Subject: Serving robot for our dining rooms

Hello,

We run dining rooms in care homes, and staff spend much of lunch walking single plates from the hatch to the tables. We want a two-wheeled, self-balancing robot that brings one meal to a seated guest. We expect to order five a year.

It carries one of our 230 mm dinner plates, up to 2 kg with the food. Staff set the plate down loose, and the guest lifts it off without undoing anything. The plate should arrive 700 to 900 mm above the floor.

The robot must pass a 400 mm gap between chairs and be no longer than 450 mm. It travels at 1 m/s and finds its own way among chairs and people. Our floors have ramps of 1 in 12 and door strips 5 mm high. Drinks will be spilt on it.

It must stand by itself when it waits, is switched off or has a fault, with the plate still on top. It needs an emergency stop to ISO 13850, and that must not throw the meal on the floor either.

Lunch lasts 3 hours on one charge. Please work at 24 V and 70 W on average. Our chargers give 3 A through a 5.5 x 2.1 mm plug. Our caretaker should be able to change the battery with one hand tool.

The limit is 25 kg, because two people will lift it over the odd step, and they will take hold of its top.

We can pay about 12,000 euro for each robot, and 6,000 euro once for tooling. You are a short-run machine shop with two fitters, so please plan no hardened production tools and nothing that needs a larger crew.

Regards,
Catering services

---

## What the dining room asks of the wheels

I allow 20 kg for the robot and 2 kg for the meal, so 22 kg rolls on 210 mm tyres.

- Ramp of 1 in 12: 22 x 9.81 x 0.083 = 18 N, or 0.94 N m a wheel.
- Emergency braking from 1 m/s in 0.9 s: 22 x 1.11 = 24 N. Downhill the two add to 42 N, or 2.2 N m a wheel.
- A 5 mm strip met at a standstill: 108 N on each wheel x 32 mm = 3.5 N m.
- Lifting by the top, doubled for a jerk: 2 x 20 x 9.81 = 392 N through head and neck.
- Energy: 70 W x 3 h = 210 Wh.

A balancing body leans into its own braking, so the loose plate feels little fore-and-aft force. Sideways it gets no such help.

## Choices that shape the robot

| Question | Taken | Alternative | Why it loses |
|---|---|---|---|
| Gear | strain wave, 30:1, in line with the wheel | planetary in the same line | 15 arcmin of play is 0.46 mm at the tread, where the balance loop would hunt |
| | | motor in the wheel, no gear | it must make 2.2 N m and hold 0.94 N m itself; behind 30:1 these are 0.07 and 0.03 N m |
| Standing still | a swinging arm in front and behind | straight struts | wheel centre at 85 plus a 105 mm actuator reaches the deck's underside at 190, with no room for mount or guide |
| Arm's mounting | hung, with 3.5 mm of float | fixed | a small floor error leaves a gap or lifts the drive wheels |
| Body cover | two formed halves | powder-printed halves | each fills a 23 litre box in the printer; one forming tool serves both |

## Two drives in 324 mm

Each drive is one line: encoder, brake, motor, gear, two bearings, hub. The two encoders end 2 mm apart at the middle, and the wheel discs set the width of 324 mm.

At 1 m/s the wheel turns at 91 rpm and the motor at 2,730. The motor gives 0.42 N m at 3,800 rpm, ideally 12.6 N m at the wheel, so the gear's 4 N m rating is the limit. I rate the axis at 2.5 N m, with short peaks of 7. The top speed of 150 rpm leaves room to catch the balance.

The tyre's centre lies 16 mm outside the outer bearing's, and the bearings are 14 mm apart. The outer 6002 therefore carries 108 x 30/14 = 231 N, and the gear carries no wheel load. The brake holds 0.15 x 30 = 4.5 N m a wheel.

If the body leans 15 degrees while recovering, the lower edge of the nose still clears the floor by about 14 mm.

## Standing without balancing

Each arm is 112 mm long and carries a 50 mm wheel, stowed 60 mm above the floor. The actuator needs 38 mm of its 40 mm stroke, about 1 s at 40 mm/s. If the whole 216 N leaned on one wheel, the levers of 31 and 40 mm would put about 170 N on the actuator, which is good for 300 N. Its screw locks itself.

The arm's bracket hangs 4 mm under the deck against a spring plunger. Landing lifts it, and a switch stops the actuator half way. The wheel then presses with an estimated 20 N and the tyres keep the weight. Only a leaning robot pushes the bracket onto the deck.

## From deck to plate

Four 16 mm square posts, 454 mm long, stand on a 5 mm base deck and carry the boards, the computer and a 4 mm top deck. A hollow neck joins that to the head plate. Under the lifting load the head plate sees at most 50 MPa (196 N x 54 mm over the 212 mm³ beside its central hole) and the top deck at most 25 MPa; their 5052-H32 yields at about 160 MPa at the least.

The plate stands at 800 mm on a silicone mat. Its rim overhangs the mat by 11 mm at each side, so fingers get under it.

Cameras look out of the head. A scanner at 328 mm looks through a slot round the front.

## Five a year: how the pieces are made

| Pieces | Material | Process | What it asks of the shape |
|---|---|---|---|
| Axle, hub, motor shaft | steel C45 | turned, seats or seal tracks ground | plain steps |
| Sleeve, motor housing, rim, neck | aluminium 6061 | turned, drilled | gear and bearing seats reached in one setting |
| Side plates, arms, camera bar | aluminium 6061 | milled | flat stock |
| Posts | aluminium 6061 | sawn, drilled in one jig | all four alike |
| Support brackets | aluminium 6063 tube | sawn, reamed, milled | both cheeks reamed together |
| Base deck | aluminium 6061 | laser-cut, tapped | flat |
| Upper decks, pan, lugs, head plate | aluminium 5052 | laser-cut, some bent | 2 to 4 mm sheet |
| Base, head, shoulder, shell frames | PA12 | powder-printed, most painted | about 3 mm walls |
| Body halves | ABS | vacuum-formed, routed | 2.5 degrees of draft |
| Tyres | natural rubber | moulded | parting at the tread's shoulder |

The tooling budget decides the covers. Printed pieces need no tool, and the body halves differ only in their trimming. The tyre mould and the forming tools are what remains to buy, and at five robots a year none of them needs hardening.

Motors, gears, brakes, actuators, sensors, computer and batteries are bought.

## Power, stop and cables

A 24 V, 10 Ah battery holds 240 Wh. A reserve battery can feed the drives while the robot parks after a supply fault.

A stop button at the rear alone is out of reach for whoever the robot drives towards, so a second one sits in the front, 590 mm up. A printed cup on the front posts holds it, so that its head stands only about 5 mm out of the cover and chairs seldom knock it. Each button has two contacts, one in each channel, and the buttons lie in series: either one clears both latches. The arms come down, the robot brakes, and after 2.2 s relays cut the motors. Cutting them at once would drop the robot and the meal.

Cables climb both sides of the frame through grommets and combs. The camera leads run down the neck.

## Building and opening it

Supports, posts and drives go on the base deck first. Waist, battery cage, scanner and decks follow, then base covers, wheels, shoulder, head and front cover. The battery slides in from behind, and the rear cover closes last. To change the battery, the caretaker undoes four cover screws and two bar screws with the same hexagon key.

## Check against the brief

| Target | Verdict |
|---|---|
| 230 mm plate, 2 kg, loose | fits; grip on the mat to be tested |
| 700 to 900 mm high | met, 800 |
| 400 mm gap, 450 mm long | met, 324 and 396 |
| 25 kg | met by estimate, 20 kg; to be weighed |
| 1 m/s, 1 in 12 ramp | met on torque, 2.2 of 2.5 N m |
| 5 mm strips | 3.5 of 4 N m; balance over them to be tested |
| Finds its way | equipped; to be tested |
| 3 h, 24 V, 70 W | 210 of 240 Wh; draw to be measured |
| Stands by itself, also after a fault | missed, as it falls if the key is turned while it balances; on a ramp it leans downhill with the floor, because the arms reach only 3.5 mm below a level floor, yet it stands: even at plate height its weight would move only 800/12 = 67 mm, and the stance's edges lie at 93; settling onto the arm with a loose plate to be tested |
| ISO 13850 stop | two channels, with a button in front and one behind; their middles lie at 590 and 580 mm, a little under the 600 mm that the standard advises, so both must move up to it, with the panels and shell hoops round them; stopping with a meal to be tested |
| Spills | gasket, plugged screw wells, cloth behind the grille; to be tested |
| Charger plug | met, a 5.5 x 2.1 mm socket with a 4 A fuse for the 3 A; the charger's voltage must still be asked of the buyer, as it has to suit lithium iron phosphate cells |
| Battery with one tool | met, six screws |
| Lifted by the top | metal met, 50 of 160 MPa; nylon bosses to be tested |
| 12,000 and 6,000 euro, two fitters | not costed, so pieces, hours and tools must be priced before release; printed covers, one body tool and jig-drilled posts serve it |

Weak spots:

- The parked stance is a diamond whose edges lie 93 mm from the middle. A diagonal push of 216 x 93/800 = 25 N at the plate tips it, and on a ramp still less. Before release it must stand the 10 degree tilt usual for floor appliances, loaded and in every direction, which needs a centre of mass below 93/0.176 = 527 mm; if it fails, the arms must reach further out.
- The waist is rigid, so the loose plate feels every turn in full. The controller must hold the sideways acceleration to 0.5 m/s², a curve of 2 m radius at 1 m/s. That asks the mat for a grip of 0.5/9.81 = 0.05, or 0.13 across a ramp.
- The key switch kills everything, so the robot must be parked before it is turned. A lock must hold it at on until the arms are down and the motors off. Still to be worked out are its bolt, its proof that the robot stands, and how staff free the key when both batteries are flat.
- Peaks of 7 N m exceed the gear's 4 N m rating and must be checked against its short-time limit.
- The front stop button latches after 5 mm, just as its head comes level with the cover. A flat hand across the 70 mm hole may meet the rim first, so it must be tried with the palm before release; if it fails, the button must stand further out or the hole must grow.

Key lock, the height of the stop buttons, tilt trial, the palm trial of the front button and the pricing hold up the release; the model that follows has neither the lock nor the higher buttons yet.

design.py (build123d, millimetres) builds the pieces and their assembly, and ends with product, the parts list, where each made piece names the folder of its shop programs. Its other words: bodies: what moves as one, the first standing still; joins: how the copies of a body hold; joints: a tree, each at 0 in the pose drawn; stops: copies that meet at the end of a range; loops: pins that close a linkage; couples: gears, screws, belts and cables; followers: pushed along until they touch; rolls: how it runs on the floor; cables: drawn only; order: each copy with the way it comes from, and how far; show: about six seconds of the product at work; along: threaded on before the wire is fixed; carries: the load of its use; yearly: how many are made in a year; spec: the ratings, loads, sizes and flows of such a product; drives: what moves each axis; tools: tool points with their payload; balances: it walks, flies, swims or balances. Part 1 of 4:

FILE: design.py
"""Two-wheeled, self-balancing serving robot: x forward, y to its left, z up."""

import math
from functools import cache

from build123d import *


# ---- Holes for screws
CLEAR = {3: 3.4, 4: 4.5, 5: 5.5, 6: 6.6}
PITCH = {3: 0.5, 4: 0.7, 5: 0.8, 6: 1}
CLINCH_HOLE = {3: 4.2, 4: 5.4}
LEAD_IN = 0.5
INSERTS = {3: 5, 4: 6}  # length of heat-set inserts, whose holes are 1 wider than their threads

# ---- Covers
WALL = 3  # sintered covers
SEAM = 0.4
GLUE = 0.1
PRINT_GAP = 0.2  # round what is bonded into a sintered pocket
# Base, from the middle outward: y, half length, top, bottom, height of the widest line, fullness
BASE_ROWS = [(0, 198, 225, 22, 140, 2.7), (16, 197, 225, 22, 140, 2.7), (32, 195, 225, 22, 140, 2.7), (48, 190, 225, 22, 139, 2.7),
             (64, 183, 225, 22, 137, 2.7), (80, 172, 226, 19, 133, 2.6), (96, 156, 230, 11, 125, 2.5), (112, 137, 232, 0, 115, 2.3),
             (128, 123, 229, -11, 107, 2.1), (144, 113, 218, -8, 105, 2)]
HUMP_AT, HUMP_SIZE = (120, 0, 152), (68, 88, 74)  # the round hump on nose and tail: its centre and half axes
BASE_HEM_Z = 55
BASE_HEM = [(100, 73), (108, 84), (150, 96)]  # y, z of the lower edge, from the nose to the mudguard
WELL_HOLE = 80
BASE_SCREWS = [(75, 172), (28, 152)]  # x, z behind each wheel
# Body, shoulder and head: z, half length, half width
BODY_ROWS = [(209, 149, 99), (288, 174, 123), (367, 186, 138), (446, 189, 144), (525, 185, 142), (604, 175, 133), (683, 160, 117)]
BODY_FULL, BODY_WALL = 3.4, 2.7
BODY_DRAFT = 2.5  # lets the half shells off their forming tool
BODY_LOW, BODY_TOP, SHOULDER_GAP = 231, 658, 1.5
ARCH_RISE, ARCH_R = 24, 205
SLOT_Z, SLOT_H, SLOT_END = 328, 32, 91
PANE_T, PANE_LAP = 1.6, 6
STRIP_Z, STRIP_L, STRIP_W = 484, 284, 18  # alike on the left side
STRIP_BACK, STRIP_LAP, STRIP_RAMP = 2.5, 8, (4, 1.6)
WAIST_A, WAIST_B, WAIST_TOP = 151, 101, 262
WAIST_SCREWS = (134, 26)
WAIST_NOTCH_W, WAIST_NOTCH_Z = 116, 238  # the battery's way out, behind the rear shell
RIB_START, RIB_W, RIB_RAMP, STILE, UPPER_HOOP_Z, LEDGE_BACK = 20, 18, (18, 3), (28, 40), 630, 0.7
ARM_D, ARM_BORE, PAD_T, PAD_H = 15, 10, 10, 16
PEG_Y, PEG_D, PEG_L, PEG_TAPER, PEG_PLAY, FRONT_SCREW_Y = 87, 10, 26, (10, 3), 1, 103
CONTROL_Z, CONTROL_WINDOW, CONTROL_R = 535, (90, 180), 25  # the window in the back
CONTROL_X, CONTROL_W, CONTROL_DEEP, CONTROL_WALL, CONTROL_FALL, CONTROL_SCREWS = 142, 112, 46, 2.5, 8, (526, 588)
VENT_Z, VENT_L, ISOLATOR_Z = 565, 80, 484
STOP_Z, STOP_HOLE, LEGEND_D, LEGEND_T, JACK_Z, JACK_HOLE = 580, 22.3, 60, 1, 528, 8.3  # IEC 60947-5-1 hole for a 22 mm button
FRONT_STOP_Z, STOP_CUP = 590, (31, 35)  # the cup round the front button: its radius at the floor and at the shell
SHOULDER_ROWS = [(BODY_TOP + SHOULDER_GAP, 165, 122), (665, 163, 120), (671, 159, 116), (675, 154, 111), (677, 148, 105), (678, 141, 98)]
SHOULDER_Z = SHOULDER_ROWS[-1][0]
SHOULDER_HOLE, SHOULDER_PCD = 108, 132
GRILLE_X, GRILLE_PITCH, GRILLE_ROWS, GRILLE_HOLE = 110, 8, (13, 13, 13, 11, 9), 4
MEMBRANE_SIZE, MEMBRANE_T, SPEAKER_PEG_D = (50, 110), 0.5, 3.6
PANEL_X, PANEL_L, PANEL_W, PANEL_LAP = -117, 112, 36, 3
SWITCH_Y, SWITCH_HOLE = -34, 16.2
COLLAR_A, COLLAR_B, COLLAR_LIP = 86, 78, 4
HEAD_ROWS = [(716, 110, 82), (718, 123, 93), (723, 136, 105), (731, 147, 114), (742, 154, 121), (754, 159, 126), (766, 160, 127),
             (778, 159, 126), (789, 155, 122), (797, 148, 115), (800, 139, 106)]
HEAD_FULL, HEAD_LOW, HEAD_TOP = 2.8, HEAD_ROWS[0][0], HEAD_ROWS[-1][0]
TRAY_A, TRAY_B, MAT_T = 137, 104, 1.5
HEAD_BOSSES, PILLARS, PILLAR_D, WELL_D, TRAY_RIB = (86, 40), (60, 64), 14, 9, 14
TRAY_LEDGE, GASKET_W, GASKET_T, GASKET_ROOM, STOPPER_HEAD = 6, 4, 4, 2.7, (12, 1)
EYE_X, EYE_Y, EYE_Z, EYE_TOE, EYE_D = 155, 50, 761, 8, 38
EYE_DEEP, WINDOW_D, WINDOW_T = 7, 28, 2
DISH_D, DISH_FOOT, DISH_H, DISH_WELL = 230, 130, 18, 6

# ---- Wheels. Along the axle, sizes run outward from the robot's middle plane.
WHEEL_D, TYRE_IN, TYRE_OUT, TYRE_EDGE = 210, 124, 149, 4
AXLE_Z = WHEEL_D / 2
RIM_D, RIM_WALL, RIM_WEB, RIM_WINDOW, RIM_WINDOW_R = 190, 5, 5, 44, 59
DISC_D, DISC_LIP, DISC_CROWN, DISC_WALL = 196, 3, 162, 2.5
CAP_D, CAP_R, CAP_ANGLE, CAP_SEAT = 50, 52, 3, TYRE_OUT + 3
MAGNET_D, MAGNET_H = 8, 3
PRY_W, PRY_NOTCH, PRY_UNDER = 8, 2, (5, 1.5)

# ---- Wheel drive
PLATE_IN, PLATE_T = 96, 8
PLATE_OUT = PLATE_IN + PLATE_T
PILOT_D, SLEEVE_PCD, SLEEVE_FLANGE_D, SLEEVE_FLANGE_T = 50, 64, 74, 9
SLEEVE_IN, SLEEVE_WAIST_AT, SLEEVE_WAIST_D, SLEEVE_NOSE_D, SLEEVE_OUT, SLEEVE_LIP_D = 59, 78, 52, 42, 134.5, 28
SPLINE_AT, GEAR_OUT, CUP_ROOM_D, CUP_ROOM_END, GEAR_RATIO = 72.5, 91, 38, 94, 30
AXLE_BEARING = (15, 32, 9, 20.4)  # 6002-2RS: bore, outside, width, inner ring's outside
BEARING_A, BEARING_B = 102, 116
HUB_SEAL, HUB_SEAL_AT = (20, 35, 7), 127  # DIN 3760: shaft, bore, width
MOTOR_SEAL, MOTOR_SEAL_AT = (10, 17, 3), 59
O_RING, O_RING_ROOM = (50, 1), (52.7, 0.75)  # bore and cord; diameter and depth of its recess
AXLE_FLANGE_D, AXLE_FLANGE_END, AXLE_SHOULDER_D, AXLE_END_D, AXLE_END, AXLE_PILOT = 24, 100, 19, 12, 147.5, 2.5
KEY_W, KEY_L, KEY_DEEP, KEY_AT, KEY_TOP = 4, 14, 2.5, 139, 7.8  # DIN 6885 for a shaft of 12
HUB_IN, HUB_FLANGE_AT, HUB_D, HUB_PILOT_D, HUB_OUT, WHEEL_PCD = 125, 136, 54, 20, 148, 40
HUB_FACE = TYRE_OUT - RIM_WEB
CLAMP_RING_T = 2
SHAFT_WASHER, HUB_WASHER = (3.2, 10, 2), (5.3, 18, 3)  # bore, outside, thickness
HOUSING_D, HOUSING_IN, HOUSING_SPIGOT, TIE_PCD = 68, 26, 3.5, 59
STATOR_AT, WINDING_ROOM_D, WINDING_ROOM_END, LEAD_AT, LEAD_HOLE = 47, 48, 52.5, 31.5, 6
ROTOR_BEARING = (10, 19, 5, 12.9)  # 6800-2RS C3
FRONT_BEARING, REAR_BEARING, BEARING_LIP_D = 53, 25, 15
CAP_IN, CAP_SPIGOT, CAP_BOSS_D = 21, 2, 24
SHAFT_IN, SHAFT_END_D, SHAFT_NECK_D, SHAFT_COLLAR_D, SHAFT_COLLAR_T = 2.5, 6, 12.5, 29, 2
SHAFT_OUT = SPLINE_AT - 0.3
FLAT_DEEP, FLAT_W, FLAT_AT = 0.4, 4, 64.8  # under the wave generator's set screws
BRAKE_D, BRAKE_L, BRAKE_PCD, BRAKE_SEAT, BRAKE_FLAT, BRAKE_FLAT_END = 40, 14, 34, 22, 2.5, 21.5
BRAKE_FLANGE, BRAKE_DISC, BRAKE_HUB, BRAKE_GAP, BRAKE_THREAD = 1.5, (27, 2), (10, 8), 0.1, 7  # disc and hub: diameter, length
ENCODER_D, ENCODER_H, ENCODER_SCREWS, ENCODER_EAR = 26, 7, 34, 2.5
GROUND_OVER, SLIP = 0.004, 0.02  # bearing seats are ISO 286 k5

# ---- Chassis
DECK_Z, DECK_T = 190, 5
DECK_TOP = DECK_Z + DECK_T
DECK_OUTLINE = [(150, 32), (100, 85), (100, PLATE_OUT - 0.2)]
DECK_SCREWS = (-80, -70, 70, 80)
PLATE_LOW, PLATE_HALF, PLATE_WING, PLATE_WING_Z = 62, 52, 90, 156
PAN_T, PAN_TOP, PAN_GAP, PAN_NECK = 2, 150, 24, 28
PAN_SCREWS = (78, 142)
UNIT_Y, UNIT_Z, UNIT_PITCH, UNIT_FOOT = 59, 110, 64, 3  # drivers and inertial units on the pan's walls
DRIVER_SIZE, IMU_SIZE, DRIVER_PLUGS = (62, 48, 22), (40, 44, 20), (-21, -7, 7, 21)
GROMMETS = (30, 78)

# ---- Supports
# Each support hangs on its anchor pin, a little under the deck. A landing wheel lifts it against a spring plunger; half way up, the floor
# switch stops the actuator. So a support presses with some 20 N on any floor, and takes more, on the deck, only if the robot leans on it.
PIVOT, ANCHOR = (158, 131), (32, 172)  # x, z
BRACKET_GAP, CASTOR_FLOAT = 4, 3.5  # under the deck, and what that gives at the wheel
BRACKET_Z = DECK_Z - BRACKET_GAP
HANGER_SIZE, HANGER_R, HANGER_SCREWS = (32, 28, 8), 3, 20
PLUNGER_X, PLUNGER_PRESSED, FLOOR_SWITCH_X, FLOOR_SWITCH_GAP, KEEPER_X = 96, 0.3, 118, 3.5, 137
KEEPER_D, KEEPER_HEAD, KEEPER_HOLE = 7, (14, 2), 10
LEG_L, LEG_W, LEG_H, LEG_TAIL, LEG_ROD = 112, 29.5, 18, 26, 42
LEG_WINDOW, LEG_WINDOW_W, FORK_W, FORK_DEEP, LEG_CORNER = (26, 58), 13, 19, 30, 4.5
CASTOR_D, CASTOR_W, CASTOR_LIFT = 50, 18, 60
LEG_DOWN = math.degrees(math.acos((PIVOT[1] + CASTOR_FLOAT - CASTOR_D / 2) / LEG_L))  # from plumb
LEG_UP = math.degrees(math.acos((PIVOT[1] - CASTOR_D / 2 - CASTOR_LIFT) / LEG_L))
BRACKET_OUT, BRACKET_H, BRACKET_T = 40, 80, 4  # rectangular tube
BRACKET_IN = BRACKET_OUT - 2 * BRACKET_T
BRACKET_R = 8.5
BRACKET_CHEEK = [(20, 0), (162, 0), (172, 16), (172, 60), (160, 72), (128, 72), (114, 23), (20, 23)]  # x, depth under its back
PIN_D, PIN_PLAY, PIN_HEAD_D, PIN_HEAD_T, PIN_END_PLAY, PIN_GROOVE_D, PIN_GROOVE_W, PIN_TIP = 8, 0.03, 12, 2, 0.5, 6, 0.75, 2
BUFFER_D, BUFFER_AT, SENSOR_AT, SENSOR_ASIDE, SENSOR_D, SENSOR_L, SENSOR_GAP = 14, 18, 26, 4.5, 8, 30, 0.8
RELIEF_L, RELIEF_DEEP, RELIEF_PAST = 22, 5.5, 0.5  # in the leg's flanks, where the limit switches look
LUG_W, LUG_D, LUG_BORE, ROD_D, SPACER_D, SPACER_SPIGOT, SPACER_OVER = 10, 16, 10, 12, 14, 4.5, 0.08
GEARBOX, ACT_TUBE, ACT_MOTOR, ACT_DROP, ROD_L = (9, 27), (19, 88), (22, 72), 21, 72

# ---- Frame and what it carries
POST_X, POST_Y, POST_W, POST_TOP, POST_THREAD = 82, 72, 16, 649, (14, 16)
DOWEL_D, DOWEL_L = 4, 30  # the board deck lies on these
SHEET_T, SHELF_FLANGE, SHELF_SCREW = 2, 32, 20
BOARD_DECK_Z, BOARD_DECK_L, COMPUTER_DECK_Z, COMPUTER_DECK_L = 380, 270, 512, 220
TOP_DECK_T, TOP_DECK_SIZE, TOP_DECK_R, TOP_WINDOW_X, TOP_WINDOW = 4, (300, 224), 80, 115, (38, 104)
TOP_DECK_TOP = POST_TOP + TOP_DECK_T
POST_LUG_T, POST_LUG_SCREW, POST_LUG_ROW, POST_LUG_ARM, POST_LUG_ENDS = 4, 40, 24, 20, (110, 98)  # from its deck; y of the front and rear lugs' ends
BATTERY_SIZE, BATTERY_X, BATTERY_Z, BATTERY_PLUG, BATTERY_HANDLE = (150, 96, 130), -28, WAIST_NOTCH_Z + 2, (-30, 95), (84, 24, 62)
BATTERY_PLAY, BATTERY_LIP, BATTERY_SLOTS, BATTERY_SLOT_Y, BATTERY_TRIM = 0.5, 16, (-22, 58), 57, 10
HOLD_BAR, HOLD_SCREW_Y, HOLD_Z, HOLD_PAD, HOLD_PAD_ROOM = (119, 26, 12), 54.5, BATTERY_Z + 38, (90, 16, 3), 2
RESERVE_Z, RESERVE_SIZE, RESERVE_PLUG_Y = 478, (58, 76, 40), -26
SCANNER_X, SCANNER_FOOT, SCANNER_SIZE, SCANNER_HEAD, SCANNER_SCREWS = 122, 269, (50, 50, 41), (42, 29), 40
SCANNER_FLANGE, SCANNER_SCREW_Z = 28, 284
BOARD_X, BOARD_SIZE, BOARD_PITCH, BOARD_T, STANDOFF_L = 67, (126, 110), (58, 100), 1.6, 10
BOARD_Z = BOARD_DECK_Z - SHEET_T + STANDOFF_L
BOARD_HOLES = [(k * BOARD_PITCH[0], side * BOARD_PITCH[1] / 2) for k in (-1, 0, 1) for side in (-1, 1)]
POWER_PLUGS = {"battery": (-27, -45), "reserve": (12, -45), "right driver": (27, -45), "left driver": (27, 45), "computer": (-27, 45), "charger": (-45, -46),
               "switch": (-56, -12), "stop": (-56, 14), "front stop": (36, 0), "fan": (-56, 32), "link": (56, 8), "supply": (55, -20)}
BALANCE_PLUGS = {"right brake": (-48, -47), "right driver": (-37, -47), "front actuator": (-15, -47), "front up": (12, -47), "front down": (25, -47), "front floor": (38, -47),
                 "left brake": (-48, 47), "left driver": (-37, 47), "rear actuator": (-15, 47), "rear up": (12, 47), "rear down": (25, 47), "rear floor": (38, 47),
                 "right inertial unit": (56, -22), "left inertial unit": (56, 22), "computer": (56, 0), "link": (-56, 8), "supply": (-55, -20)}
LANE, BATTERY_LANE, FLOOR_LANE, IMU_LANE, LIMIT_LANES, SCANNER_LANE = 94, -64, -8, 6, (65, 59), 72  # y of the cables that climb beside the decks, and x of some
BATTERY_WIRE, DRIVER_WIRE = (3.7, 7.2), (3, 5)  # silicone wires of 2.5 and 1.5 mm2: diameter, and pitch of their XT60 and XT30 plugs
COMB_ENDS, COMB_SCREWS, COMB_H, COMB_T, COMB_NOTCH = (-73, 77), (-51, 41), 16, 6, 9.5
COMB_SLOTS = [*[(x + side * pitch / 2, d) for x, (d, pitch) in ((BATTERY_LANE, BATTERY_WIRE), (POWER_PLUGS["left driver"][0] - BOARD_X, DRIVER_WIRE)) for side in (-1, 1)],
              *[(BOARD_X + BALANCE_PLUGS[name][0], d) for name, d in (("left brake", 3), ("left driver", 4), ("rear actuator", 4))],
              *[(x, 3) for x in (FLOOR_LANE, IMU_LANE, *LIMIT_LANES)], (SCANNER_LANE, 4)]  # x, cable's diameter
COMPUTER_X, COMPUTER_SIZE, COMPUTER_SCREWS, COMPUTER_PLUG_Z = 34, (140, 104, 50), (30, 116), 18
FAN_X = -80
RADIO_Y, RADIO_SIZE, RADIO_SCREWS = -74, (50, 28, 12), 60
NECK_D, NECK_PCD, NECK_FLANGE, NECK_WAIST_D, NECK_BORE, NECK_SPIGOT_D, NECK_SPIGOT, NECK_TOP = 100, 90, 12, 78, 70, 76, 2.5, 728
HEAD_PLATE_T, HEAD_PLATE_X, HEAD_PLATE_W = 4, (-96, 124), 156
HEAD_PLATE_TOP = NECK_TOP + HEAD_PLATE_T
BAR_X, BAR_T, BAR_W, BAR_H, BAR_SCREWS, BAR_HOLE = 110, 8, 136, 48, 40, 14
CAMERA_SIZE, CAMERA_SCREWS, LENS_D, LENS_L = (30, 30, 17), 22, 14, 10

# ---- Bought units
MOTOR_OD = 50  # stator's outer diameter
MOTOR_STACK = 14  # length of the lamination stack
MOTOR_LEN = 22  # stator's length over both end windings
MOTOR_GAP_D = 35  # stator's inner diameter
MOTOR_GAP = 0.6  # air gap between rotor and stator
MOTOR_BORE = 26  # rotor's bore
MOTOR_RIM = 1.6  # bare rim on the stack's end faces, outside the windings
MOTOR_SLOTS = 18  # stator slots
MOTOR_POLES = 20  # rotor poles
GEAR_OD = 50  # circular spline outer diameter, h7
GEAR_W = 6  # circular spline width
GEAR_PCD = 44  # its bolt circle
GEAR_N = 6
GEAR_HOLE = 3.5  # its screw holes
GEAR_L = 28.5  # length over all
GEAR_PD = 35.56  # pitch diameter of the teeth
GEAR_BOSS = 23  # output boss diameter
GEAR_BORE = 11  # output boss bore, H7
GEAR_BPCD = 17  # output bolt circle
GEAR_BN = 6  # output screws
GEAR_BHOLE = 3.5  # output screw holes
GEAR_P = 4.0  # how far the input hub stands above the circular spline
GEAR_HUB = 14.6  # input hub diameter
GEAR_SHAFT = 6  # motor shaft bore, H7
GEAR_KEY = 0  # keyway width; 0: held by set screws alone
GEAR_KH = 0  # keyway depth in the hub
GEAR_SET = 3  # set screws in the hub, two at 90 degrees
CIRCLIP_T = 1.2  # ring thickness
CIRCLIP_LUG = 5.4  # height of the lugs, across the ring
CIRCLIP_B = 3.2  # ring's width opposite the gap
CIRCLIP_HOLE = 2.5  # plier holes
CIRCLIP_GROOVE = 33.7  # groove diameter
CIRCLIP_GAP = 6.6  # gap between the lugs, fitted
WAVE_OD = 18.6  # outer diameter
WAVE_ID = 15.3  # inner diameter
WAVE_T = 0.25  # sheet thickness
WAVE_HIGH = 1  # working height, as drawn
BUSH_BORE = 8  # shaft diameter
BUSH_OD = 10  # housing bore
BUSH_L = 10  # length in all, flange included
BUSH_FLANGE = 15  # flange diameter
BUSH_T = 1  # flange thickness
BUSH_CH = 0.8  # length of the lead-in outside
PLUNGER_D = 8  # thread, M
PLUNGER_L = 22  # body length, without the nose
PLUNGER_NOSE = 3.5  # pin diameter
PLUNGER_S = 3  # stroke; the nose stands out as far
PLUNGER_HEX = 2.5  # hexagon socket, across flats and deep
ISOLATOR_A = 48  # front plate, square
ISOLATOR_PLATE = 5  # front plate thickness
ISOLATOR_E = 36  # fixing holes apart, both ways
ISOLATOR_HOLE = 10  # panel hole for the shaft
ISOLATOR_B = 43  # switch body, square
ISOLATOR_BASE = 18  # depth of the indexing part behind the panel
ISOLATOR_STAGE = 9.6  # depth of the contact stage
ISOLATOR_LOCK = (24, 6)  # the lock's collar on the plate: diameter, height
ISOLATOR_BARREL = 12  # the lock's barrel
ISOLATOR_BOW = (20, 16, 2.2)  # the key's bow: wide, long, thick
ISOLATOR_TURN = 90  # from on to off
FAN_S = 50  # side of the square frame
FAN_T = 15  # depth of the frame
FAN_P = 40  # pitch of the four screw holes
FAN_HOLE = 4.3  # screw hole
FAN_FL = 7.5  # thickness of each of the two flanges
FAN_BORE = 47.2  # air duct's inner diameter
FAN_HUB = 25  # rotor hub's diameter
FAN_BLADES = 7  # blades
FAN_ARMS = 3  # struts that hold the motor
FAN_ARM = 2.2  # depth of the struts
FAN_WIRE = 1.2  # lead's outer diameter
STOP_D = 22  # threaded body in the hole
STOP_COLLAR = 29.5  # collar diameter
STOP_COLLAR_H = 11  # collar height
STOP_HEAD = 40  # mushroom head diameter
STOP_HEAD_H = 19  # head height
STOP_RISE = 39  # head's top above the panel
STOP_TRAVEL = 5  # travel to the latch
STOP_BARREL = 13  # length of the thread
STOP_PANEL = 2  # panel thickness that the ring is drawn for
STOP_NUT = 29  # fixing ring diameter
STOP_NUT_H = 6  # fixing ring height
STOP_DEEP = 47  # depth behind the panel's front
STOP_BLOCK_W = 10  # width of one contact block
STOP_BLOCK_L = 38  # length of the contact blocks
STOP_ENTRY = 8  # from the blocks' back to where the wires go in
STOP_SCREW = 5.5  # head of a terminal screw, turned from behind
BUTTON_BARREL = 16  # barrel thread, major diameter
BUTTON_HEAD = 18  # head diameter
BUTTON_HEAD_H = 2  # head height
BUTTON_BUTTON = 12  # button diameter
BUTTON_RAISE = 0.3  # how far the button stands above the head
BUTTON_TRAVEL = 2.5  # button travel
BUTTON_THREAD_L = 15  # threaded length behind the panel's front
BUTTON_DEPTH = 26  # depth behind the panel's front, without the tabs
BUTTON_TAB_PITCH = 4  # of its three tabs
BUTTON_TAB_L = 7  # tab length
BUTTON_NUT = 18  # nut across flats
BUTTON_NUT_H = 3  # nut height
BUTTON_PANEL = 2  # panel thickness that the nut is drawn for
GROMMET_HOLE, GROMMET_BORE, GROMMET_OD = 20, 15, 25
SPEAKER_D, SPEAKER_H = 36, 5.5

UP = (Align.CENTER, Align.CENTER, Align.MIN)
DOWN = (Align.CENTER, Align.CENTER, Align.MAX)
AHEAD = (Align.MIN, Align.CENTER, Align.MIN)


# ======== Shared geometry

def corners(x, y):
    return [(x, y), (-x, y), (-x, -y), (x, -y)]


def circle_of(pcd, count, start=0):
    return [(pcd / 2 * math.cos(a), pcd / 2 * math.sin(a)) for a in (math.radians(start + 360 * k / count) for k in range(count))]


def facing(point, way):
    """A place at point whose z runs along way."""
    return Location(Plane(origin=point, z_dir=way))


def section(points):
    """Half the section of a turned piece, from (diameter, z) or (diameter, z, chamfer)."""
    with BuildSketch(Plane.XZ, mode=Mode.PRIVATE) as half:
        Polygon(*[(d / 2, z) for d, z in chamfered(points)], align=None)
    return half.sketch


def chamfered(points):
    out = []
    for before, (d, z, *size), after in zip(points[-1:] + points[:-1], points, points[1:] + points[:1]):
        for other in (before, after) if size else ():
            length = math.hypot((other[0] - d) / 2, other[1] - z)
            out.append((d + (other[0] - d) * size[0] / length, z + (other[1] - z) * size[0] / length))
        out += [] if size else [(d, z)]
    return out


def bulge(angle, fullness):
    """A point of an oval of size one: 2 is a circle, fuller ones are squarer."""
    c, s = math.cos(angle), math.sin(angle)
    r = (abs(c) ** fullness + abs(s) ** fullness) ** (-1 / fullness)
    return r * c, r * s


def oval(z, a, up, down, mid, fullness):
    points = [Vector(a * u, mid + (up if v > 0 else down) * v, z) for u, v in (bulge(k * math.tau / 28, fullness) for k in range(28))]
    return Wire([Edge.make_spline(points, periodic=True, parameters=list(range(29)))])


def head_plan(z, a, b):
    return oval(z, a, b, b, 0, HEAD_FULL)


def body_arch(z, a, b, wall=0, way=1):
    """The front or rear half of the body's plan, so far inside; its sides lean in from the seam by the forming draft."""
    lean, points = math.tan(math.radians(BODY_DRAFT)) * a, []
    for u, v in (bulge((k - 8) * math.pi / 16, BODY_FULL) for k in range(17)):
        out = Vector(abs(u) ** (BODY_FULL - 1) / a, math.copysign(abs(v) ** (BODY_FULL - 1), v) / b).normalized()
        points.append(Vector(way * (a * u - wall * out.X), way * ((b - lean * u) * v - wall * out.Y), z))
    return Edge.make_spline(points, parameters=list(range(17)))


def body_plan(z, a, b, wall=0):
    return Wire([body_arch(z, a, b, wall), body_arch(z, a, b, wall, -1)])


def inset(rows, wall):
    """The same rows one wall further in."""
    out = []
    for k, (z, a, b) in enumerate(rows):
        low, high = rows[max(k - 1, 0)], rows[min(k + 1, len(rows) - 1)]
        slope = math.atan2(high[1] - low[1], high[0] - low[0])
        out.append((z + wall * math.sin(slope), a - wall * math.cos(slope), b - wall * math.cos(slope)))
    return out


def body_rows(wall):
    return [(z, a, b, a - inner) for (_, a, b), (z, inner, _) in zip(BODY_ROWS, inset(BODY_ROWS, wall))]


@cache
def body_skin(wall=0):
    return Solid.make_loft([body_plan(*row) for row in body_rows(wall)])


@cache
def base_skin(wall=0):
    rows, wires = [(-row[0], *row[1:]) for row in BASE_ROWS[:0:-1]] + BASE_ROWS, []
    for k, (y, a, top, low, mid, fullness) in enumerate(rows):
        left, right = rows[max(k - 1, 0)], rows[min(k + 1, len(rows) - 1)]
        thick = [wall * math.hypot(1, (right[i] - left[i]) / (right[0] - left[0])) for i in (1, 2, 3)]
        past = math.copysign(0.5, y) if wall and k in (0, len(rows) - 1) else 0
        wires.append(Plane.XZ * oval(y + past, a - thick[0], top - mid - thick[1], mid - low - thick[2], mid, fullness))
    return Solid.make_loft(wires)


def hump(wall=0):
    """An egg, of which only the crown stands out of the base."""
    with BuildPart(mode=Mode.PRIVATE) as egg:
        Sphere(1, rotation=(0, 90, 0))
        scale(by=tuple(half - wall for half in HUMP_SIZE))
    return Pos(HUMP_AT) * egg.part


def channel(width, height, t):
    """The section of a U bent from sheet, inside radius t, its web on the origin."""
    with BuildSketch(mode=Mode.PRIVATE) as bent:
        with Locations((0, height)):
            RectangleRounded(width + 2 * t, 2 * height, 2 * t)
            RectangleRounded(width, 2 * (height - t), t, mode=Mode.SUBTRACT)
            Rectangle(2 * width, 2 * height, align=(Align.CENTER, Align.MIN), mode=Mode.SUBTRACT)
    return bent.sketch


def on_leg(along, lean, aside=0):
    """x, z of a point of the front leg, when that leans so many degrees inward from plumb."""
    s, c = math.sin(math.radians(lean)), math.cos(math.radians(lean))
    return PIVOT[0] - along * s - aside * c, PIVOT[1] - along * c + aside * s


ROD_PIN, CASTOR = on_leg(LEG_ROD, LEG_UP), on_leg(LEG_L, LEG_UP)
ACT_CLOSED = math.dist(ANCHOR, ROD_PIN)
LEG_PARKED = math.degrees(math.acos((PIVOT[1] + CASTOR_FLOAT / 2 - CASTOR_D / 2) / LEG_L))  # on a level floor
ACT_STROKE, ACT_PARKED = (math.dist(ANCHOR, on_leg(LEG_ROD, lean)) - ACT_CLOSED for lean in (LEG_DOWN, LEG_PARKED))
DECK_NOSE = Vector(DECK_OUTLINE[0][0] - ANCHOR[0], DECK_Z - ANCHOR[1])
BRACKET_SWING = math.degrees(math.atan2(DECK_NOSE.Y, DECK_NOSE.X) - math.asin((BRACKET_Z - ANCHOR[1]) / DECK_NOSE.length))  # until it lies on the deck's nose
ACT_SLOPE = math.degrees(math.atan2(ANCHOR[1] - ROD_PIN[1], ROD_PIN[0] - ANCHOR[0]))
BUFFERS = [on_leg(BUFFER_AT, LEG_UP, (LEG_H + BUFFER_D) / 2), on_leg(-BUFFER_AT, LEG_DOWN, (LEG_H + BUFFER_D) / 2)]
# A limit switch trips on the edge of a relief in the leg's flank, which passes its axis just before the leg meets the buffer.
SENSORS = [on_leg(SENSOR_AT, LEG_UP, SENSOR_ASIDE), on_leg(-SENSOR_AT, LEG_DOWN, SENSOR_ASIDE)]
RELIEF_EDGE = SENSOR_ASIDE + RELIEF_PAST  # from the leg's middle
BRACKET_PINS = [PIVOT, ANCHOR, *BUFFERS]
ARCH_RUN = math.sqrt(ARCH_R ** 2 - (ARCH_R - ARCH_RISE / 2) ** 2)
POST_FACE_X, POST_FACE_Y = POST_X + POST_W / 2, POST_Y + POST_W / 2
EYES = [Pos(EYE_X, side * EYE_Y, EYE_Z) * Rot(0, 0, side * EYE_TOE) * Rot(0, 90, 0) for side in (-1, 1)]
CAPS = circle_of(2 * CAP_R, 3)
WHEEL_BOLTS = circle_of(WHEEL_PCD, 3, 60)
TIES = circle_of(TIE_PCD, 4, 45)
NECK_SCREWS = circle_of(NECK_PCD, 4, 45)
SHOULDER_SCREWS = circle_of(SHOULDER_PCD, 4, 45)
TRAY_SLOTS = [(x, side * BATTERY_SLOT_Y) for x in BATTERY_SLOTS for side in (-1, 1)]
TRAY_SCREWS = [(BATTERY_X + x, y) for x, y in TRAY_SLOTS]
TRAY_MOUTH = -BATTERY_SIZE[0] / 2 - HOLD_PAD_ROOM
POST_LUG_DECKS = ((BOARD_DECK_Z, 1), (POST_TOP, -1))  # the deck that a lug stands on, and the way from it
ARM_LEVELS = [z + way * POST_LUG_ROW for z, way in POST_LUG_DECKS]
PAD_X = POST_FACE_X + POST_LUG_T
SPEAKER_PEGS = circle_of(SPEAKER_D + SPEAKER_PEG_D + 2 * PRINT_GAP, 4)
BOARD_SCREWS = [(side * BOARD_X + x, y) for side in (-1, 1) for x, y in BOARD_HOLES]
COMPUTER_HOLES = [(COMPUTER_X + x, y) for x, y in corners(COMPUTER_SCREWS[0], COMPUTER_SCREWS[1] / 2)]
FAN_HOLES = [(FAN_X + x, y) for x, y in corners(FAN_P / 2, FAN_P / 2)]
RADIO_HOLES = [(side * RADIO_SCREWS / 2, RADIO_Y) for side in (-1, 1)]
ISOLATOR_SCREWS = corners(ISOLATOR_E / 2, ISOLATOR_E / 2)
TRAY_TOP = HEAD_TOP - MAT_T
GASKET_Z = TRAY_TOP - WALL - GASKET_ROOM


# ======== Covers

def make_base_shell():
    """Nose or tail of the base, with half of each mudguard and wheel well."""
    with BuildPart() as room:
        add(base_skin(WALL))
        add(hump(WALL))
        with Locations((0, PLATE_OUT + WALL / 2, AXLE_Z), (0, -PLATE_OUT - WALL / 2, AXLE_Z)):
            Box(500, WALL, 400, mode=Mode.SUBTRACT)  # wheel wells
    with BuildPart() as shell:
        add(base_skin())
        add(hump())
        add(room.part, mode=Mode.SUBTRACT)
        with BuildSketch(Plane.YZ):
            with BuildLine():
                hem = [(-y, z) for y, z in BASE_HEM]
                ThreePointArc(hem[0], (0, BASE_HEM_Z), BASE_HEM[0])
                Polyline(*BASE_HEM, (BASE_HEM[-1][0], -50), (hem[-1][0], -50), *hem[::-1])
            make_face()
        extrude(amount=250, both=True, mode=Mode.SUBTRACT)
        extrude(Face(body_plan(DECK_TOP, WAIST_A + SEAM, WAIST_B + SEAM)), amount=80, dir=(0, 0, 1), mode=Mode.SUBTRACT)
        with BuildSketch(Plane.XZ):
            with Locations((0, AXLE_Z)):
                Circle(WELL_HOLE / 2)
            with Locations(*BASE_SCREWS):
                Circle(CLEAR[4] / 2 + 0.25)
        extrude(amount=PLATE_OUT + WALL + 1, both=True, mode=Mode.SUBTRACT)
        split(bisect_by=Plane.YZ.offset(SEAM / 2))  # the seam between nose and tail
    return shell.part


def make_waist_band():
    with BuildPart() as band:
        extrude(Face(body_plan(DECK_TOP, WAIST_A, WAIST_B)), amount=WAIST_TOP - DECK_TOP, dir=(0, 0, 1))
        extrude(Face(body_plan(DECK_TOP, WAIST_A - WALL, WAIST_B - WALL)), amount=WAIST_TOP - DECK_TOP, dir=(0, 0, 1), mode=Mode.SUBTRACT)
        with BuildSketch(Plane.XY.offset(DECK_TOP)):  # feet
            with Locations(*corners(WAIST_SCREWS[0] + 4, WAIST_SCREWS[1])):
                RectangleRounded(22, 16, 1)
            with Locations(*corners(*WAIST_SCREWS)):
                Circle(CLEAR[4] / 2 + 0.25, mode=Mode.SUBTRACT)
        extrude(amount=WALL)
        with Locations((-WAIST_A, 0, WAIST_NOTCH_Z)):
            Box(WAIST_A, WAIST_NOTCH_W, WAIST_TOP - WAIST_NOTCH_Z, align=UP, mode=Mode.SUBTRACT)
    return band.part


@cache
def half_shell():
    with BuildPart(mode=Mode.PRIVATE) as shell:
        add(body_skin())
        add(body_skin(BODY_WALL), mode=Mode.SUBTRACT)
        with BuildSketch(Plane.XZ):
            with BuildLine():
                turn = (ARCH_RUN, BODY_LOW + ARCH_RISE / 2)
                RadiusArc((0, BODY_LOW + ARCH_RISE), turn, ARCH_R)
                RadiusArc(turn, (2 * ARCH_RUN, BODY_LOW), -ARCH_R)
                Polyline((2 * ARCH_RUN, BODY_LOW), (250, BODY_LOW), (250, BODY_TOP), (0, BODY_TOP), (0, BODY_LOW + ARCH_RISE))
            make_face()
            Rectangle(SEAM, 2000, mode=Mode.SUBTRACT)  # the seam between front and rear
            with Locations((0, STRIP_Z)):
                SlotOverall(STRIP_L, STRIP_W, rotation=90, mode=Mode.SUBTRACT)
        extrude(amount=200, both=True, mode=Mode.INTERSECT)
    return shell.part


def make_rear_shell():
    """Fingers hook behind the window's edges to draw it off, and a driver reaches its screws through the four holes."""
    with BuildPart() as shell:
        add(half_shell())
        with BuildSketch(Plane.YZ):
            with Locations((0, CONTROL_Z)):
                RectangleRounded(*CONTROL_WINDOW, CONTROL_R)
            with Locations(*[(side * POST_Y, z) for z in ARM_LEVELS for side in (-1, 1)]):
                Circle(ARM_BORE / 2)
        extrude(amount=200, mode=Mode.SUBTRACT)
    return shell.part


def make_front_shell():
    with BuildPart() as shell:
        add(half_shell())
        with BuildSketch(Plane.XZ):
            with Locations((SLOT_END + 100, SLOT_Z)):
                SlotOverall(200, SLOT_H)
        extrude(amount=200, both=True, mode=Mode.SUBTRACT)
        with BuildSketch(Plane.YZ):
            with Locations((0, FRONT_STOP_Z)):
                Circle(STOP_CUP[1])
        extrude(amount=200, mode=Mode.SUBTRACT)
    return shell.part


def make_side_strip():
    edge, (run, fall), wedges = STRIP_W / 2 + STRIP_LAP, STRIP_RAMP, []
    for z, _, b, wall in body_rows(BODY_WALL + GLUE):
        start = b - wall - (edge - run) * math.tan(math.radians(BODY_DRAFT))
        wedges.append(Wire.make_polygon([(0, -start - (edge - run) * fall / run, z), *[(side * (edge + 4 * run), 5 * fall - start, z) for side in (-1, 1)]]))
    with BuildPart() as back:  # lies behind both shells, and its edges are ramps that slip behind the front one
        with BuildSketch(Plane.XZ):
            with Locations((0, STRIP_Z)):
                RectangleRounded(STRIP_W + 2 * STRIP_LAP, STRIP_L + 2 * STRIP_LAP, STRIP_LAP)
        extrude(amount=200)
        add(body_skin(BODY_WALL + GLUE), mode=Mode.INTERSECT)
        add(Solid.make_loft(wedges), mode=Mode.INTERSECT)
    with BuildPart() as strip:
        with BuildSketch(Plane.XZ):
            with Locations((0, STRIP_Z)):
                SlotOverall(STRIP_L - SEAM, STRIP_W - SEAM, rotation=90)
        extrude(amount=200)
        add(body_skin(), mode=Mode.INTERSECT)
        add(back.part)
        add(body_skin(BODY_WALL + GLUE + STRIP_BACK), mode=Mode.SUBTRACT)
    return strip.part


def make_shell_frame():
    """Two hoops and two stiles, bonded into a half shell and set by a ledge that lies on its top edge.

    Four tapered pegs find the lugs on the posts, and the upper flange slides under the top deck on its bent tips.
    The front frame is screwed from behind, into inserts in its pads, and the rear one from outside, down its hollow arms.
    """
    foot, under, (run, fall) = ARM_LEVELS[0] - PAD_H / 2, POST_TOP - SEAM, RIB_RAMP
    seats = [(side, z) for z in ARM_LEVELS for side in (-1, 1)]
    with BuildPart() as ribs:
        with BuildSketch(Plane.XZ):
            with Locations((RIB_START, foot)):
                Rectangle(200, WALL, align=(Align.MIN, Align.MIN))
            top = [(RIB_START, under - fall), (RIB_START + run, under), (200, under)]
            Polygon(*[(x, z - WALL) for x, z in top], *top[::-1], align=None)
        extrude(amount=200, both=True)
        add(body_skin(BODY_WALL + RIB_W), mode=Mode.SUBTRACT)
    with BuildPart() as arms:
        with BuildSketch(Plane.YZ.offset(PAD_X)):
            with Locations(*[(side * (POST_Y - ARM_D / 2 - 1 + 50), z) for side, z in seats]):
                Rectangle(100, PAD_H)
        extrude(amount=PAD_T)
        with Locations(*[facing((PAD_X, side * POST_Y, z), (1, 0, 0)) for side, z in seats]):
            Cylinder(ARM_D / 2, 100, align=UP)
    with BuildPart() as room:
        add(body_skin(BODY_WALL + GLUE + WALL))
        add(ribs.part, mode=Mode.SUBTRACT)
        add(arms.part, mode=Mode.SUBTRACT)
    with BuildPart() as ledge:
        with Locations((RIB_START, 0, BODY_TOP + GLUE)):
            Box(200, 400, SHOULDER_GAP - SEAM - GLUE, align=AHEAD)
        add(body_skin(LEDGE_BACK), mode=Mode.INTERSECT)
    with BuildPart() as frame:
        with BuildSketch(Plane.XZ):
            for x, z, length, height in ((RIB_START, foot, 200, PAD_H), (RIB_START, UPPER_HOOP_Z, 200, BODY_TOP + GLUE - UPPER_HOOP_Z), (STILE[0], foot, STILE[1] - STILE[0], BODY_TOP - foot)):
                with Locations((x, z)):
                    Rectangle(length, height, align=(Align.MIN, Align.MIN))
        extrude(amount=200, both=True)
        add(arms.part)
        add(body_skin(BODY_WALL + GLUE), mode=Mode.INTERSECT)
        add(ledge.part)
        add(room.part, mode=Mode.SUBTRACT)
        with Locations(*[facing((PAD_X, side * POST_Y, z), (1, 0, 0)) for side, z in seats]):
            Cylinder(CLEAR[5] / 2, WALL, align=UP, mode=Mode.SUBTRACT)
            with Locations((0, 0, WALL)):
                Cylinder(ARM_BORE / 2, 100, align=UP, mode=Mode.SUBTRACT)
        with Locations(*[facing((PAD_X, side * FRONT_SCREW_Y, z), (1, 0, 0)) for side, z in seats]):
            Cylinder(2.5, INSERTS[4] + 1.5, align=UP, mode=Mode.SUBTRACT)
        with Locations(*[facing((PAD_X, side * PEG_Y, z), (-1, 0, 0)) for side, z in seats]):
            Cylinder(PEG_D / 2, PEG_L - PEG_TAPER[0], align=UP)
            with Locations((0, 0, PEG_L - PEG_TAPER[0])):
                Cone(PEG_D / 2, PEG_D / 2 - PEG_TAPER[1], PEG_TAPER[0], align=UP)
    return frame.part


def make_control_panel():
    """A tub on the rear posts, behind the shell's window. Its bottom falls outward, and the fan's air leaves by the slots in its sides."""
    def outline(x, wall):
        fall = CONTROL_FALL * (1 - (x - CONTROL_X) / CONTROL_DEEP)
        with BuildSketch(Plane.YZ.offset(x), mode=Mode.PRIVATE) as sketch:
            with Locations((0, CONTROL_Z + fall / 2)):
                RectangleRounded(CONTROL_W + 2 * wall, CONTROL_WINDOW[1] - fall + 2 * wall, 10 + wall)
        return sketch.sketch

    back, height = CONTROL_X - WALL, CONTROL_SCREWS[1] - CONTROL_SCREWS[0] + 20
    with BuildPart() as panel:
        loft([outline(back, CONTROL_WALL), outline(CONTROL_X + CONTROL_DEEP, CONTROL_WALL)])
        loft([outline(CONTROL_X, 0), outline(CONTROL_X + CONTROL_DEEP, 0)], mode=Mode.SUBTRACT)
        add(body_skin(BODY_WALL + 1), mode=Mode.INTERSECT)
        with BuildSketch(Plane.XY.offset(CONTROL_SCREWS[0] - 10)):  # legs
            with Locations((POST_FACE_X, CONTROL_W / 2)):
                Rectangle(back - POST_FACE_X, CONTROL_WALL, align=(Align.MIN, Align.MIN))
                Rectangle(WALL, POST_FACE_Y - CONTROL_W / 2, align=(Align.MIN, Align.MIN))
            mirror(about=Plane.XZ)
        extrude(amount=height)
        with BuildSketch(Plane.YZ.offset(back)):  # ribs that take a blow on the button
            with Locations((0, STOP_Z)):
                with GridLocations(0, STOP_HEAD + 8, 1, 2):
                    Rectangle(CONTROL_W, WALL)
        extrude(amount=-18)
        for places, d in (([(CONTROL_X, 0, STOP_Z)], STOP_HOLE), ([(CONTROL_X, 0, JACK_Z)], JACK_HOLE), ([(CONTROL_X, 0, ISOLATOR_Z)], ISOLATOR_HOLE),
                          ([(CONTROL_X, y, ISOLATOR_Z + z) for y, z in ISOLATOR_SCREWS], CLEAR[4] + 0.5),
                          ([(POST_FACE_X + WALL, side * POST_Y, z) for z in CONTROL_SCREWS for side in (-1, 1)], CLEAR[4] + 0.5)):
            with Locations(*[facing(place, (1, 0, 0)) for place in places]):
                Hole(d / 2, WALL)
        with BuildSketch(Plane.XZ):
            with Locations((CONTROL_X + 9, VENT_Z)):
                with GridLocations(7, 0, 2, 1):
                    SlotOverall(VENT_L, 4, rotation=90)
        extrude(amount=POST_Y, both=True, mode=Mode.SUBTRACT)
    return panel.part


def make_stop_panel():
    """Carries the front stop button on the front posts. The cup round it falls outward, so that a spill runs off."""
    back, low, height = CONTROL_X - WALL, CONTROL_SCREWS[0] - 10, CONTROL_SCREWS[1] - CONTROL_SCREWS[0] + 20
    with BuildPart() as panel:
        with Locations((POST_FACE_X, 0, low)):
            Box(CONTROL_X - POST_FACE_X, CONTROL_W + 2 * CONTROL_WALL, height, align=AHEAD)
            Box(WALL, 2 * POST_FACE_Y, height, align=AHEAD)  # feet
            Box(back - POST_FACE_X, CONTROL_W, height, align=AHEAD, mode=Mode.SUBTRACT)
        with Locations(facing((back, 0, FRONT_STOP_Z), (1, 0, 0))):
            Cone(STOP_CUP[0] + CONTROL_WALL, STOP_CUP[1] + CONTROL_WALL, CONTROL_DEEP + WALL, align=UP)
        with Locations(facing((CONTROL_X, 0, FRONT_STOP_Z), (1, 0, 0))):
            Cone(STOP_CUP[0], STOP_CUP[1], CONTROL_DEEP, align=UP, mode=Mode.SUBTRACT)
        add(body_skin(BODY_WALL + 1), mode=Mode.INTERSECT)
        for places, d in (([(CONTROL_X, 0, FRONT_STOP_Z)], STOP_HOLE),
                          ([(POST_FACE_X + WALL, side * POST_Y, z) for z in CONTROL_SCREWS for side in (-1, 1)], CLEAR[4] + 0.5)):
            with Locations(*[facing(place, (1, 0, 0)) for place in places]):
                Hole(d / 2, WALL)
    return panel.part


def make_scanner_window():
    """Black to the eye and clear to the scanner's infrared beam; bonded behind the slot."""
    with BuildPart() as pane:
        with Locations((SLOT_END - PANE_LAP, 0, SLOT_Z - SLOT_H / 2 - PANE_LAP)):
            Box(120, 300, SLOT_H + 2 * PANE_LAP, align=AHEAD)
        add(body_skin(BODY_WALL + GLUE), mode=Mode.INTERSECT)
        add(body_skin(BODY_WALL + GLUE + PANE_T), mode=Mode.SUBTRACT)
    return pane.part


def make_slot_surround():
    """The black funnel between the scanner and the slot."""
    with BuildPart() as funnel:
        with Locations((POST_FACE_X, 0, SLOT_Z - SLOT_H / 2 - SHEET_T)):
            Box(120, 300, SLOT_H + 2 * SHEET_T, align=AHEAD)
        with Locations((POST_FACE_X + SHEET_T, 0, SLOT_Z - SLOT_H / 2)):
            Box(120, 300, SLOT_H, align=AHEAD, mode=Mode.SUBTRACT)
        add(body_skin(BODY_WALL + PANE_T + 2 * SEAM), mode=Mode.INTERSECT)
        with Locations((SCANNER_X, 0, SLOT_Z)):
            Cylinder(SCANNER_HEAD[0] / 2 + 1, SLOT_H, align=DOWN, mode=Mode.SUBTRACT)
        with BuildSketch(Plane.YZ.offset(POST_FACE_X)):
            with Locations((POST_Y, SLOT_Z), (-POST_Y, SLOT_Z)):
                Circle(CLEAR[4] / 2)
        extrude(amount=SHEET_T, mode=Mode.SUBTRACT)
    return funnel.part


def collar_lip(z):
    """The ring on shoulder or head that the collar sits round."""
    with BuildSketch(Plane.XY.offset(z), mode=Mode.PRIVATE) as lip:
        Ellipse(COLLAR_A - WALL - SEAM, COLLAR_B - WALL - SEAM)
        Ellipse(COLLAR_A - WALL - SEAM - 2, COLLAR_B - WALL - SEAM - 2, mode=Mode.SUBTRACT)
    return lip.sketch


def make_shoulder_cap():
    room = inset(SHOULDER_ROWS, WALL)
    with BuildPart() as cap:
        add(Solid.make_loft([body_plan(*row) for row in SHOULDER_ROWS]))
        add(Solid.make_loft([body_plan(*row) for row in room[:-1] + [(SHOULDER_Z - WALL, *room[-1][1:])]]), mode=Mode.SUBTRACT)
        extrude(collar_lip(SHOULDER_Z), amount=COLLAR_LIP)
        with Locations(*[(x, y, TOP_DECK_TOP) for x, y in SHOULDER_SCREWS]):
            Cylinder(PILLAR_D / 2, SHOULDER_Z - TOP_DECK_TOP - 1, align=UP)
            Cylinder(CLEAR[4] / 2, WALL, align=UP, mode=Mode.SUBTRACT)
        with Locations(*[(GRILLE_X + x, y, SHOULDER_Z - WALL) for x, y in SPEAKER_PEGS]):  # these set membrane and loudspeaker
            Cylinder(SPEAKER_PEG_D / 2, 2.5, align=DOWN)
        with BuildSketch(Plane.XY.offset(TOP_DECK_TOP + WALL)):
            Circle(SHOULDER_HOLE / 2)
            with Locations(*SHOULDER_SCREWS):
                Circle(WELL_D / 2)
        extrude(amount=SHOULDER_Z - TOP_DECK_TOP - WALL, mode=Mode.SUBTRACT)
        with BuildSketch(Plane.XY.offset(SHOULDER_Z)):
            with Locations((PANEL_X, 0)):
                SlotOverall(PANEL_L + SEAM, PANEL_W + SEAM, rotation=90)
            for row, count in enumerate(GRILLE_ROWS):
                with Locations((GRILLE_X + (row - 2) * GRILLE_PITCH, 0)):
                    with GridLocations(0, GRILLE_PITCH, 1, count):
                        Circle(GRILLE_HOLE / 2)
        extrude(amount=-WALL, mode=Mode.SUBTRACT)
    return cap.part


def make_grille_membrane():
    """Water-repellent acoustic cloth, stuck under the whole grille: it lets sound out, and no drink in."""
    with BuildPart() as membrane:
        with BuildSketch():
            RectangleRounded(*MEMBRANE_SIZE, 12)
            with Locations(*SPEAKER_PEGS):
                Circle(SPEAKER_PEG_D / 2 + PRINT_GAP, mode=Mode.SUBTRACT)
        extrude(amount=MEMBRANE_T)
    return membrane.part


def make_switch_panel():
    """Flush with the shoulder, so that a spill runs off it."""
    with BuildPart() as panel:
        with BuildSketch():
            SlotOverall(PANEL_L, PANEL_W, rotation=90)
        extrude(amount=-WALL)
        with BuildSketch(Plane.XY.offset(-WALL)):  # bonded all round under the shoulder
            SlotOverall(PANEL_L + 2 * PANEL_LAP, PANEL_W + 2 * PANEL_LAP, rotation=90)
            SlotOverall(PANEL_L - 4, PANEL_W - 4, rotation=90, mode=Mode.SUBTRACT)
        extrude(amount=-2)
        with Locations((0, SWITCH_Y)):
            Hole(SWITCH_HOLE / 2, WALL)
    return panel.part


def make_neck_collar():
    with BuildPart() as collar:
        with BuildSketch():
            Ellipse(COLLAR_A, COLLAR_B)
            Ellipse(COLLAR_A - WALL, COLLAR_B - WALL, mode=Mode.SUBTRACT)
        extrude(amount=HEAD_LOW - SHOULDER_Z - SEAM)
    return collar.part


def make_head_shell():
    with BuildPart() as head:
        add(Solid.make_loft([head_plan(*row) for row in HEAD_ROWS]))
        add(Solid.make_loft([head_plan(*row) for row in inset(HEAD_ROWS, WALL)]), mode=Mode.SUBTRACT)
        extrude(Face(head_plan(GASKET_Z - WALL, TRAY_A + WALL, TRAY_B + WALL)), amount=TRAY_TOP - GASKET_Z + WALL, dir=(0, 0, 1))  # the gasket's ledge
        extrude(Face(head_plan(GASKET_Z, TRAY_A, TRAY_B)), amount=4 * WALL, dir=(0, 0, 1), mode=Mode.SUBTRACT)
        extrude(Face(head_plan(GASKET_Z, TRAY_A - TRAY_LEDGE, TRAY_B - TRAY_LEDGE)), amount=WALL, dir=(0, 0, -1), mode=Mode.SUBTRACT)
        extrude(collar_lip(HEAD_LOW), amount=-COLLAR_LIP)
        with Locations(*[(x, y, NECK_TOP) for x, y in corners(*HEAD_BOSSES)]):  # bosses for M3 inserts
            Cylinder(5, NECK_TOP - HEAD_LOW - 1, align=DOWN)
            Cylinder(2, 7, align=DOWN, mode=Mode.SUBTRACT)
        Cylinder(NECK_D / 2 + 2, NECK_TOP, align=UP, mode=Mode.SUBTRACT)
        with Locations(*EYES):
            Cylinder(EYE_D / 2 + PRINT_GAP, 30, mode=Mode.SUBTRACT)
    return head.part

def make_head_top():
    with BuildPart() as top:
        extrude(Face(head_plan(0, TRAY_A - SEAM, TRAY_B - SEAM)), amount=WALL, dir=(0, 0, -1))
        with BuildSketch(Plane.XY.offset(-WALL)):  # ribs and pillars
            with GridLocations(2 * PILLARS[0], 0, 2, 1):
                Rectangle(2.5, 2 * TRAY_B - 30)
            with GridLocations(0, 2 * PILLARS[1], 1, 2):
                Rectangle(2 * TRAY_A - 60, 2.5)
            Rectangle(2 * TRAY_A - 20, 2.5)
        extrude(amount=-TRAY_RIB)
        with Locations(*corners(*PILLARS)):
            Cylinder(PILLAR_D / 2, TRAY_TOP - HEAD_PLATE_TOP, align=DOWN)
            CounterBoreHole(CLEAR[4] / 2, WELL_D / 2, TRAY_TOP - HEAD_PLATE_TOP - WALL)
            Hole(STOPPER_HEAD[0] / 2 + PRINT_GAP, STOPPER_HEAD[1])
    return top.part


def make_top_gasket():
    """Closed-cell foam, drawn free; the head top squeezes it by a third."""
    with BuildPart() as gasket:
        for inward, mode in ((1, Mode.ADD), (1 + GASKET_W, Mode.SUBTRACT)):
            extrude(Face(head_plan(0, TRAY_A - inward, TRAY_B - inward)), amount=GASKET_T, dir=(0, 0, 1), mode=mode)
    return gasket.part


def make_plate_mat():
    with BuildPart() as mat:
        extrude(Face(head_plan(0, TRAY_A - SEAM, TRAY_B - SEAM)), amount=MAT_T, dir=(0, 0, 1))
    return mat.part


def make_eye_ring():
    with BuildPart() as ring:
        revolve(section([(LENS_D + 4, -EYE_DEEP), (EYE_D, -EYE_DEEP, LEAD_IN), (EYE_D, 0, 1), (WINDOW_D + 2 * PRINT_GAP, 0), (WINDOW_D + 2 * PRINT_GAP, -WINDOW_T),
                         (WINDOW_D - 3, -WINDOW_T), (LENS_D + 4, 1 - EYE_DEEP)]), Axis.Z)
    return ring.part


def make_eye_window():
    """Smoked, so that the lens behind it doesn't show."""
    with BuildPart() as window:
        Cylinder(WINDOW_D / 2, WINDOW_T, align=UP)
    return window.part


# ======== Wheels, about z

def make_tyre():
    with BuildPart() as tyre:
        revolve(section([(RIM_D, TYRE_IN), (WHEEL_D, TYRE_IN), (WHEEL_D, TYRE_OUT), (RIM_D, TYRE_OUT)]), Axis.Z)
        fillet(tyre.edges().filter_by(GeomType.CIRCLE).sort_by(SortBy.RADIUS)[-2:], TYRE_EDGE)
    return tyre.part


RIM_SECTION = [(RIM_D, TYRE_IN, LEAD_IN), (RIM_D, TYRE_OUT, LEAD_IN), (HUB_PILOT_D, TYRE_OUT), (HUB_PILOT_D, HUB_FACE, LEAD_IN),
               (RIM_D - 2 * RIM_WALL, HUB_FACE), (RIM_D - 2 * RIM_WALL, TYRE_IN, LEAD_IN)]
RIM_WINDOWS = circle_of(2 * RIM_WINDOW_R, 3, 60)


def make_rim():
    with BuildPart() as rim:
        revolve(section(RIM_SECTION), Axis.Z)
        for places, d in ((RIM_WINDOWS, RIM_WINDOW), (WHEEL_BOLTS, CLEAR[6]), (CAPS, 4)):
            with Locations(*[(x, y, TYRE_OUT) for x, y in places]):
                Hole(d / 2, RIM_WEB)
    return rim.part


def dome(under=0):
    """The wheel disc's crown, or the room so far under it."""
    r, rise = DISC_D / 2, DISC_CROWN - TYRE_OUT - DISC_LIP
    with BuildPart(mode=Mode.PRIVATE) as crown:
        with BuildSketch(Plane.XZ):
            with BuildLine():
                Polyline((0, DISC_CROWN - under), (0, TYRE_OUT), (r - under, TYRE_OUT), (r - under, TYRE_OUT + DISC_LIP - under))
                RadiusArc((r - under, TYRE_OUT + DISC_LIP - under), (0, DISC_CROWN - under), -((r - under) ** 2 + rise ** 2) / (2 * rise))
            make_face()
        revolve(axis=Axis.Z)
    return crown.part


def make_wheel_disc():
    with BuildPart() as room:
        add(dome(DISC_WALL))
        with Locations(*CAPS):
            Cylinder(CAP_D / 2 + SEAM + 1.4, DISC_CROWN, align=UP, mode=Mode.SUBTRACT)
    with BuildPart() as disc:
        add(dome())
        fillet(disc.edges().filter_by(GeomType.CIRCLE).filter_by(lambda e: e.is_closed).sort_by(Axis.Z)[-1], 2)
        add(room.part, mode=Mode.SUBTRACT)
        with Locations(*[(x, y, CAP_SEAT) for x, y in CAPS]):
            Cylinder(CAP_D / 2 + SEAM, DISC_CROWN - CAP_SEAT, align=UP, mode=Mode.SUBTRACT)
            CounterSinkHole(CLEAR[4] / 2, 4.5, CAP_SEAT - TYRE_OUT, 90)
        with Locations(*[(x + CAP_D / 3 * x / CAP_R, y + CAP_D / 3 * y / CAP_R, CAP_SEAT) for x, y in CAPS]):
            Hole(2.25, CAP_SEAT - TYRE_OUT)  # for the cap's peg
    return disc.part


def make_disc_cap():
    """Hides one screw of the wheel disc, and clings to its head by a magnet; a nail or blade lifts it at the notch."""
    with BuildPart() as cap:
        with Locations((CAP_R, 0, CAP_SEAT)):
            Cylinder(CAP_D / 2, DISC_CROWN - CAP_SEAT, align=UP)
            Cylinder(MAGNET_D / 2 + PRINT_GAP, MAGNET_H, align=UP, mode=Mode.SUBTRACT)
        with Locations((CAP_R + CAP_D / 3, 0, CAP_SEAT)):
            Cylinder(2, 2.5, align=DOWN)
        with Locations((CAP_R + CAP_D / 2, 0, CAP_SEAT)):
            Box(2 * PRY_NOTCH, PRY_W, DISC_CROWN - CAP_SEAT, align=UP, mode=Mode.SUBTRACT)
            Box(2 * PRY_UNDER[0], PRY_W, PRY_UNDER[1], align=UP, mode=Mode.SUBTRACT)
        add(dome(), mode=Mode.INTERSECT)
    return cap.part


# ======== Wheel drive, about z

AXLE_D, AXLE_SEAT_D, AXLE_BEARING_W = AXLE_BEARING[:3]
ROTOR_D, ROTOR_SEAT_D, ROTOR_BEARING_W = ROTOR_BEARING[:3]
CLIP_GROOVE_W = CIRCLIP_T + 0.1
SLEEVE_OUTSIDE = [(HOUSING_D, SLEEVE_IN, LEAD_IN), (HOUSING_D, SLEEVE_WAIST_AT), (SLEEVE_WAIST_D, SLEEVE_WAIST_AT), (SLEEVE_WAIST_D, PLATE_IN - SLEEVE_FLANGE_T),
                  (SLEEVE_FLANGE_D, PLATE_IN - SLEEVE_FLANGE_T), (SLEEVE_FLANGE_D, PLATE_IN, LEAD_IN), (PILOT_D - SLIP, PLATE_IN), (PILOT_D - SLIP, PLATE_OUT, LEAD_IN),
                  (SLEEVE_NOSE_D, PLATE_OUT), (SLEEVE_NOSE_D, SLEEVE_OUT, LEAD_IN)]
SLEEVE_INSIDE = [(HUB_SEAL[1], SLEEVE_OUT, LEAD_IN), (HUB_SEAL[1], HUB_SEAL_AT), (SLEEVE_LIP_D, HUB_SEAL_AT), (SLEEVE_LIP_D, HUB_IN), (AXLE_SEAT_D, HUB_IN),
                 (AXLE_SEAT_D, CUP_ROOM_END, LEAD_IN), (CUP_ROOM_D, CUP_ROOM_END), (CUP_ROOM_D, SPLINE_AT), (GEAR_OD, SPLINE_AT),
                 (GEAR_OD, SLEEVE_IN + O_RING_ROOM[1], 0.3), (O_RING_ROOM[0], SLEEVE_IN + O_RING_ROOM[1]), (O_RING_ROOM[0], SLEEVE_IN)]
SPLINE_SCREWS, OUTPUT_SCREWS, SLEEVE_SCREWS = circle_of(GEAR_PCD, GEAR_N), circle_of(GEAR_BPCD, GEAR_BN), circle_of(SLEEVE_PCD, 6, 30)
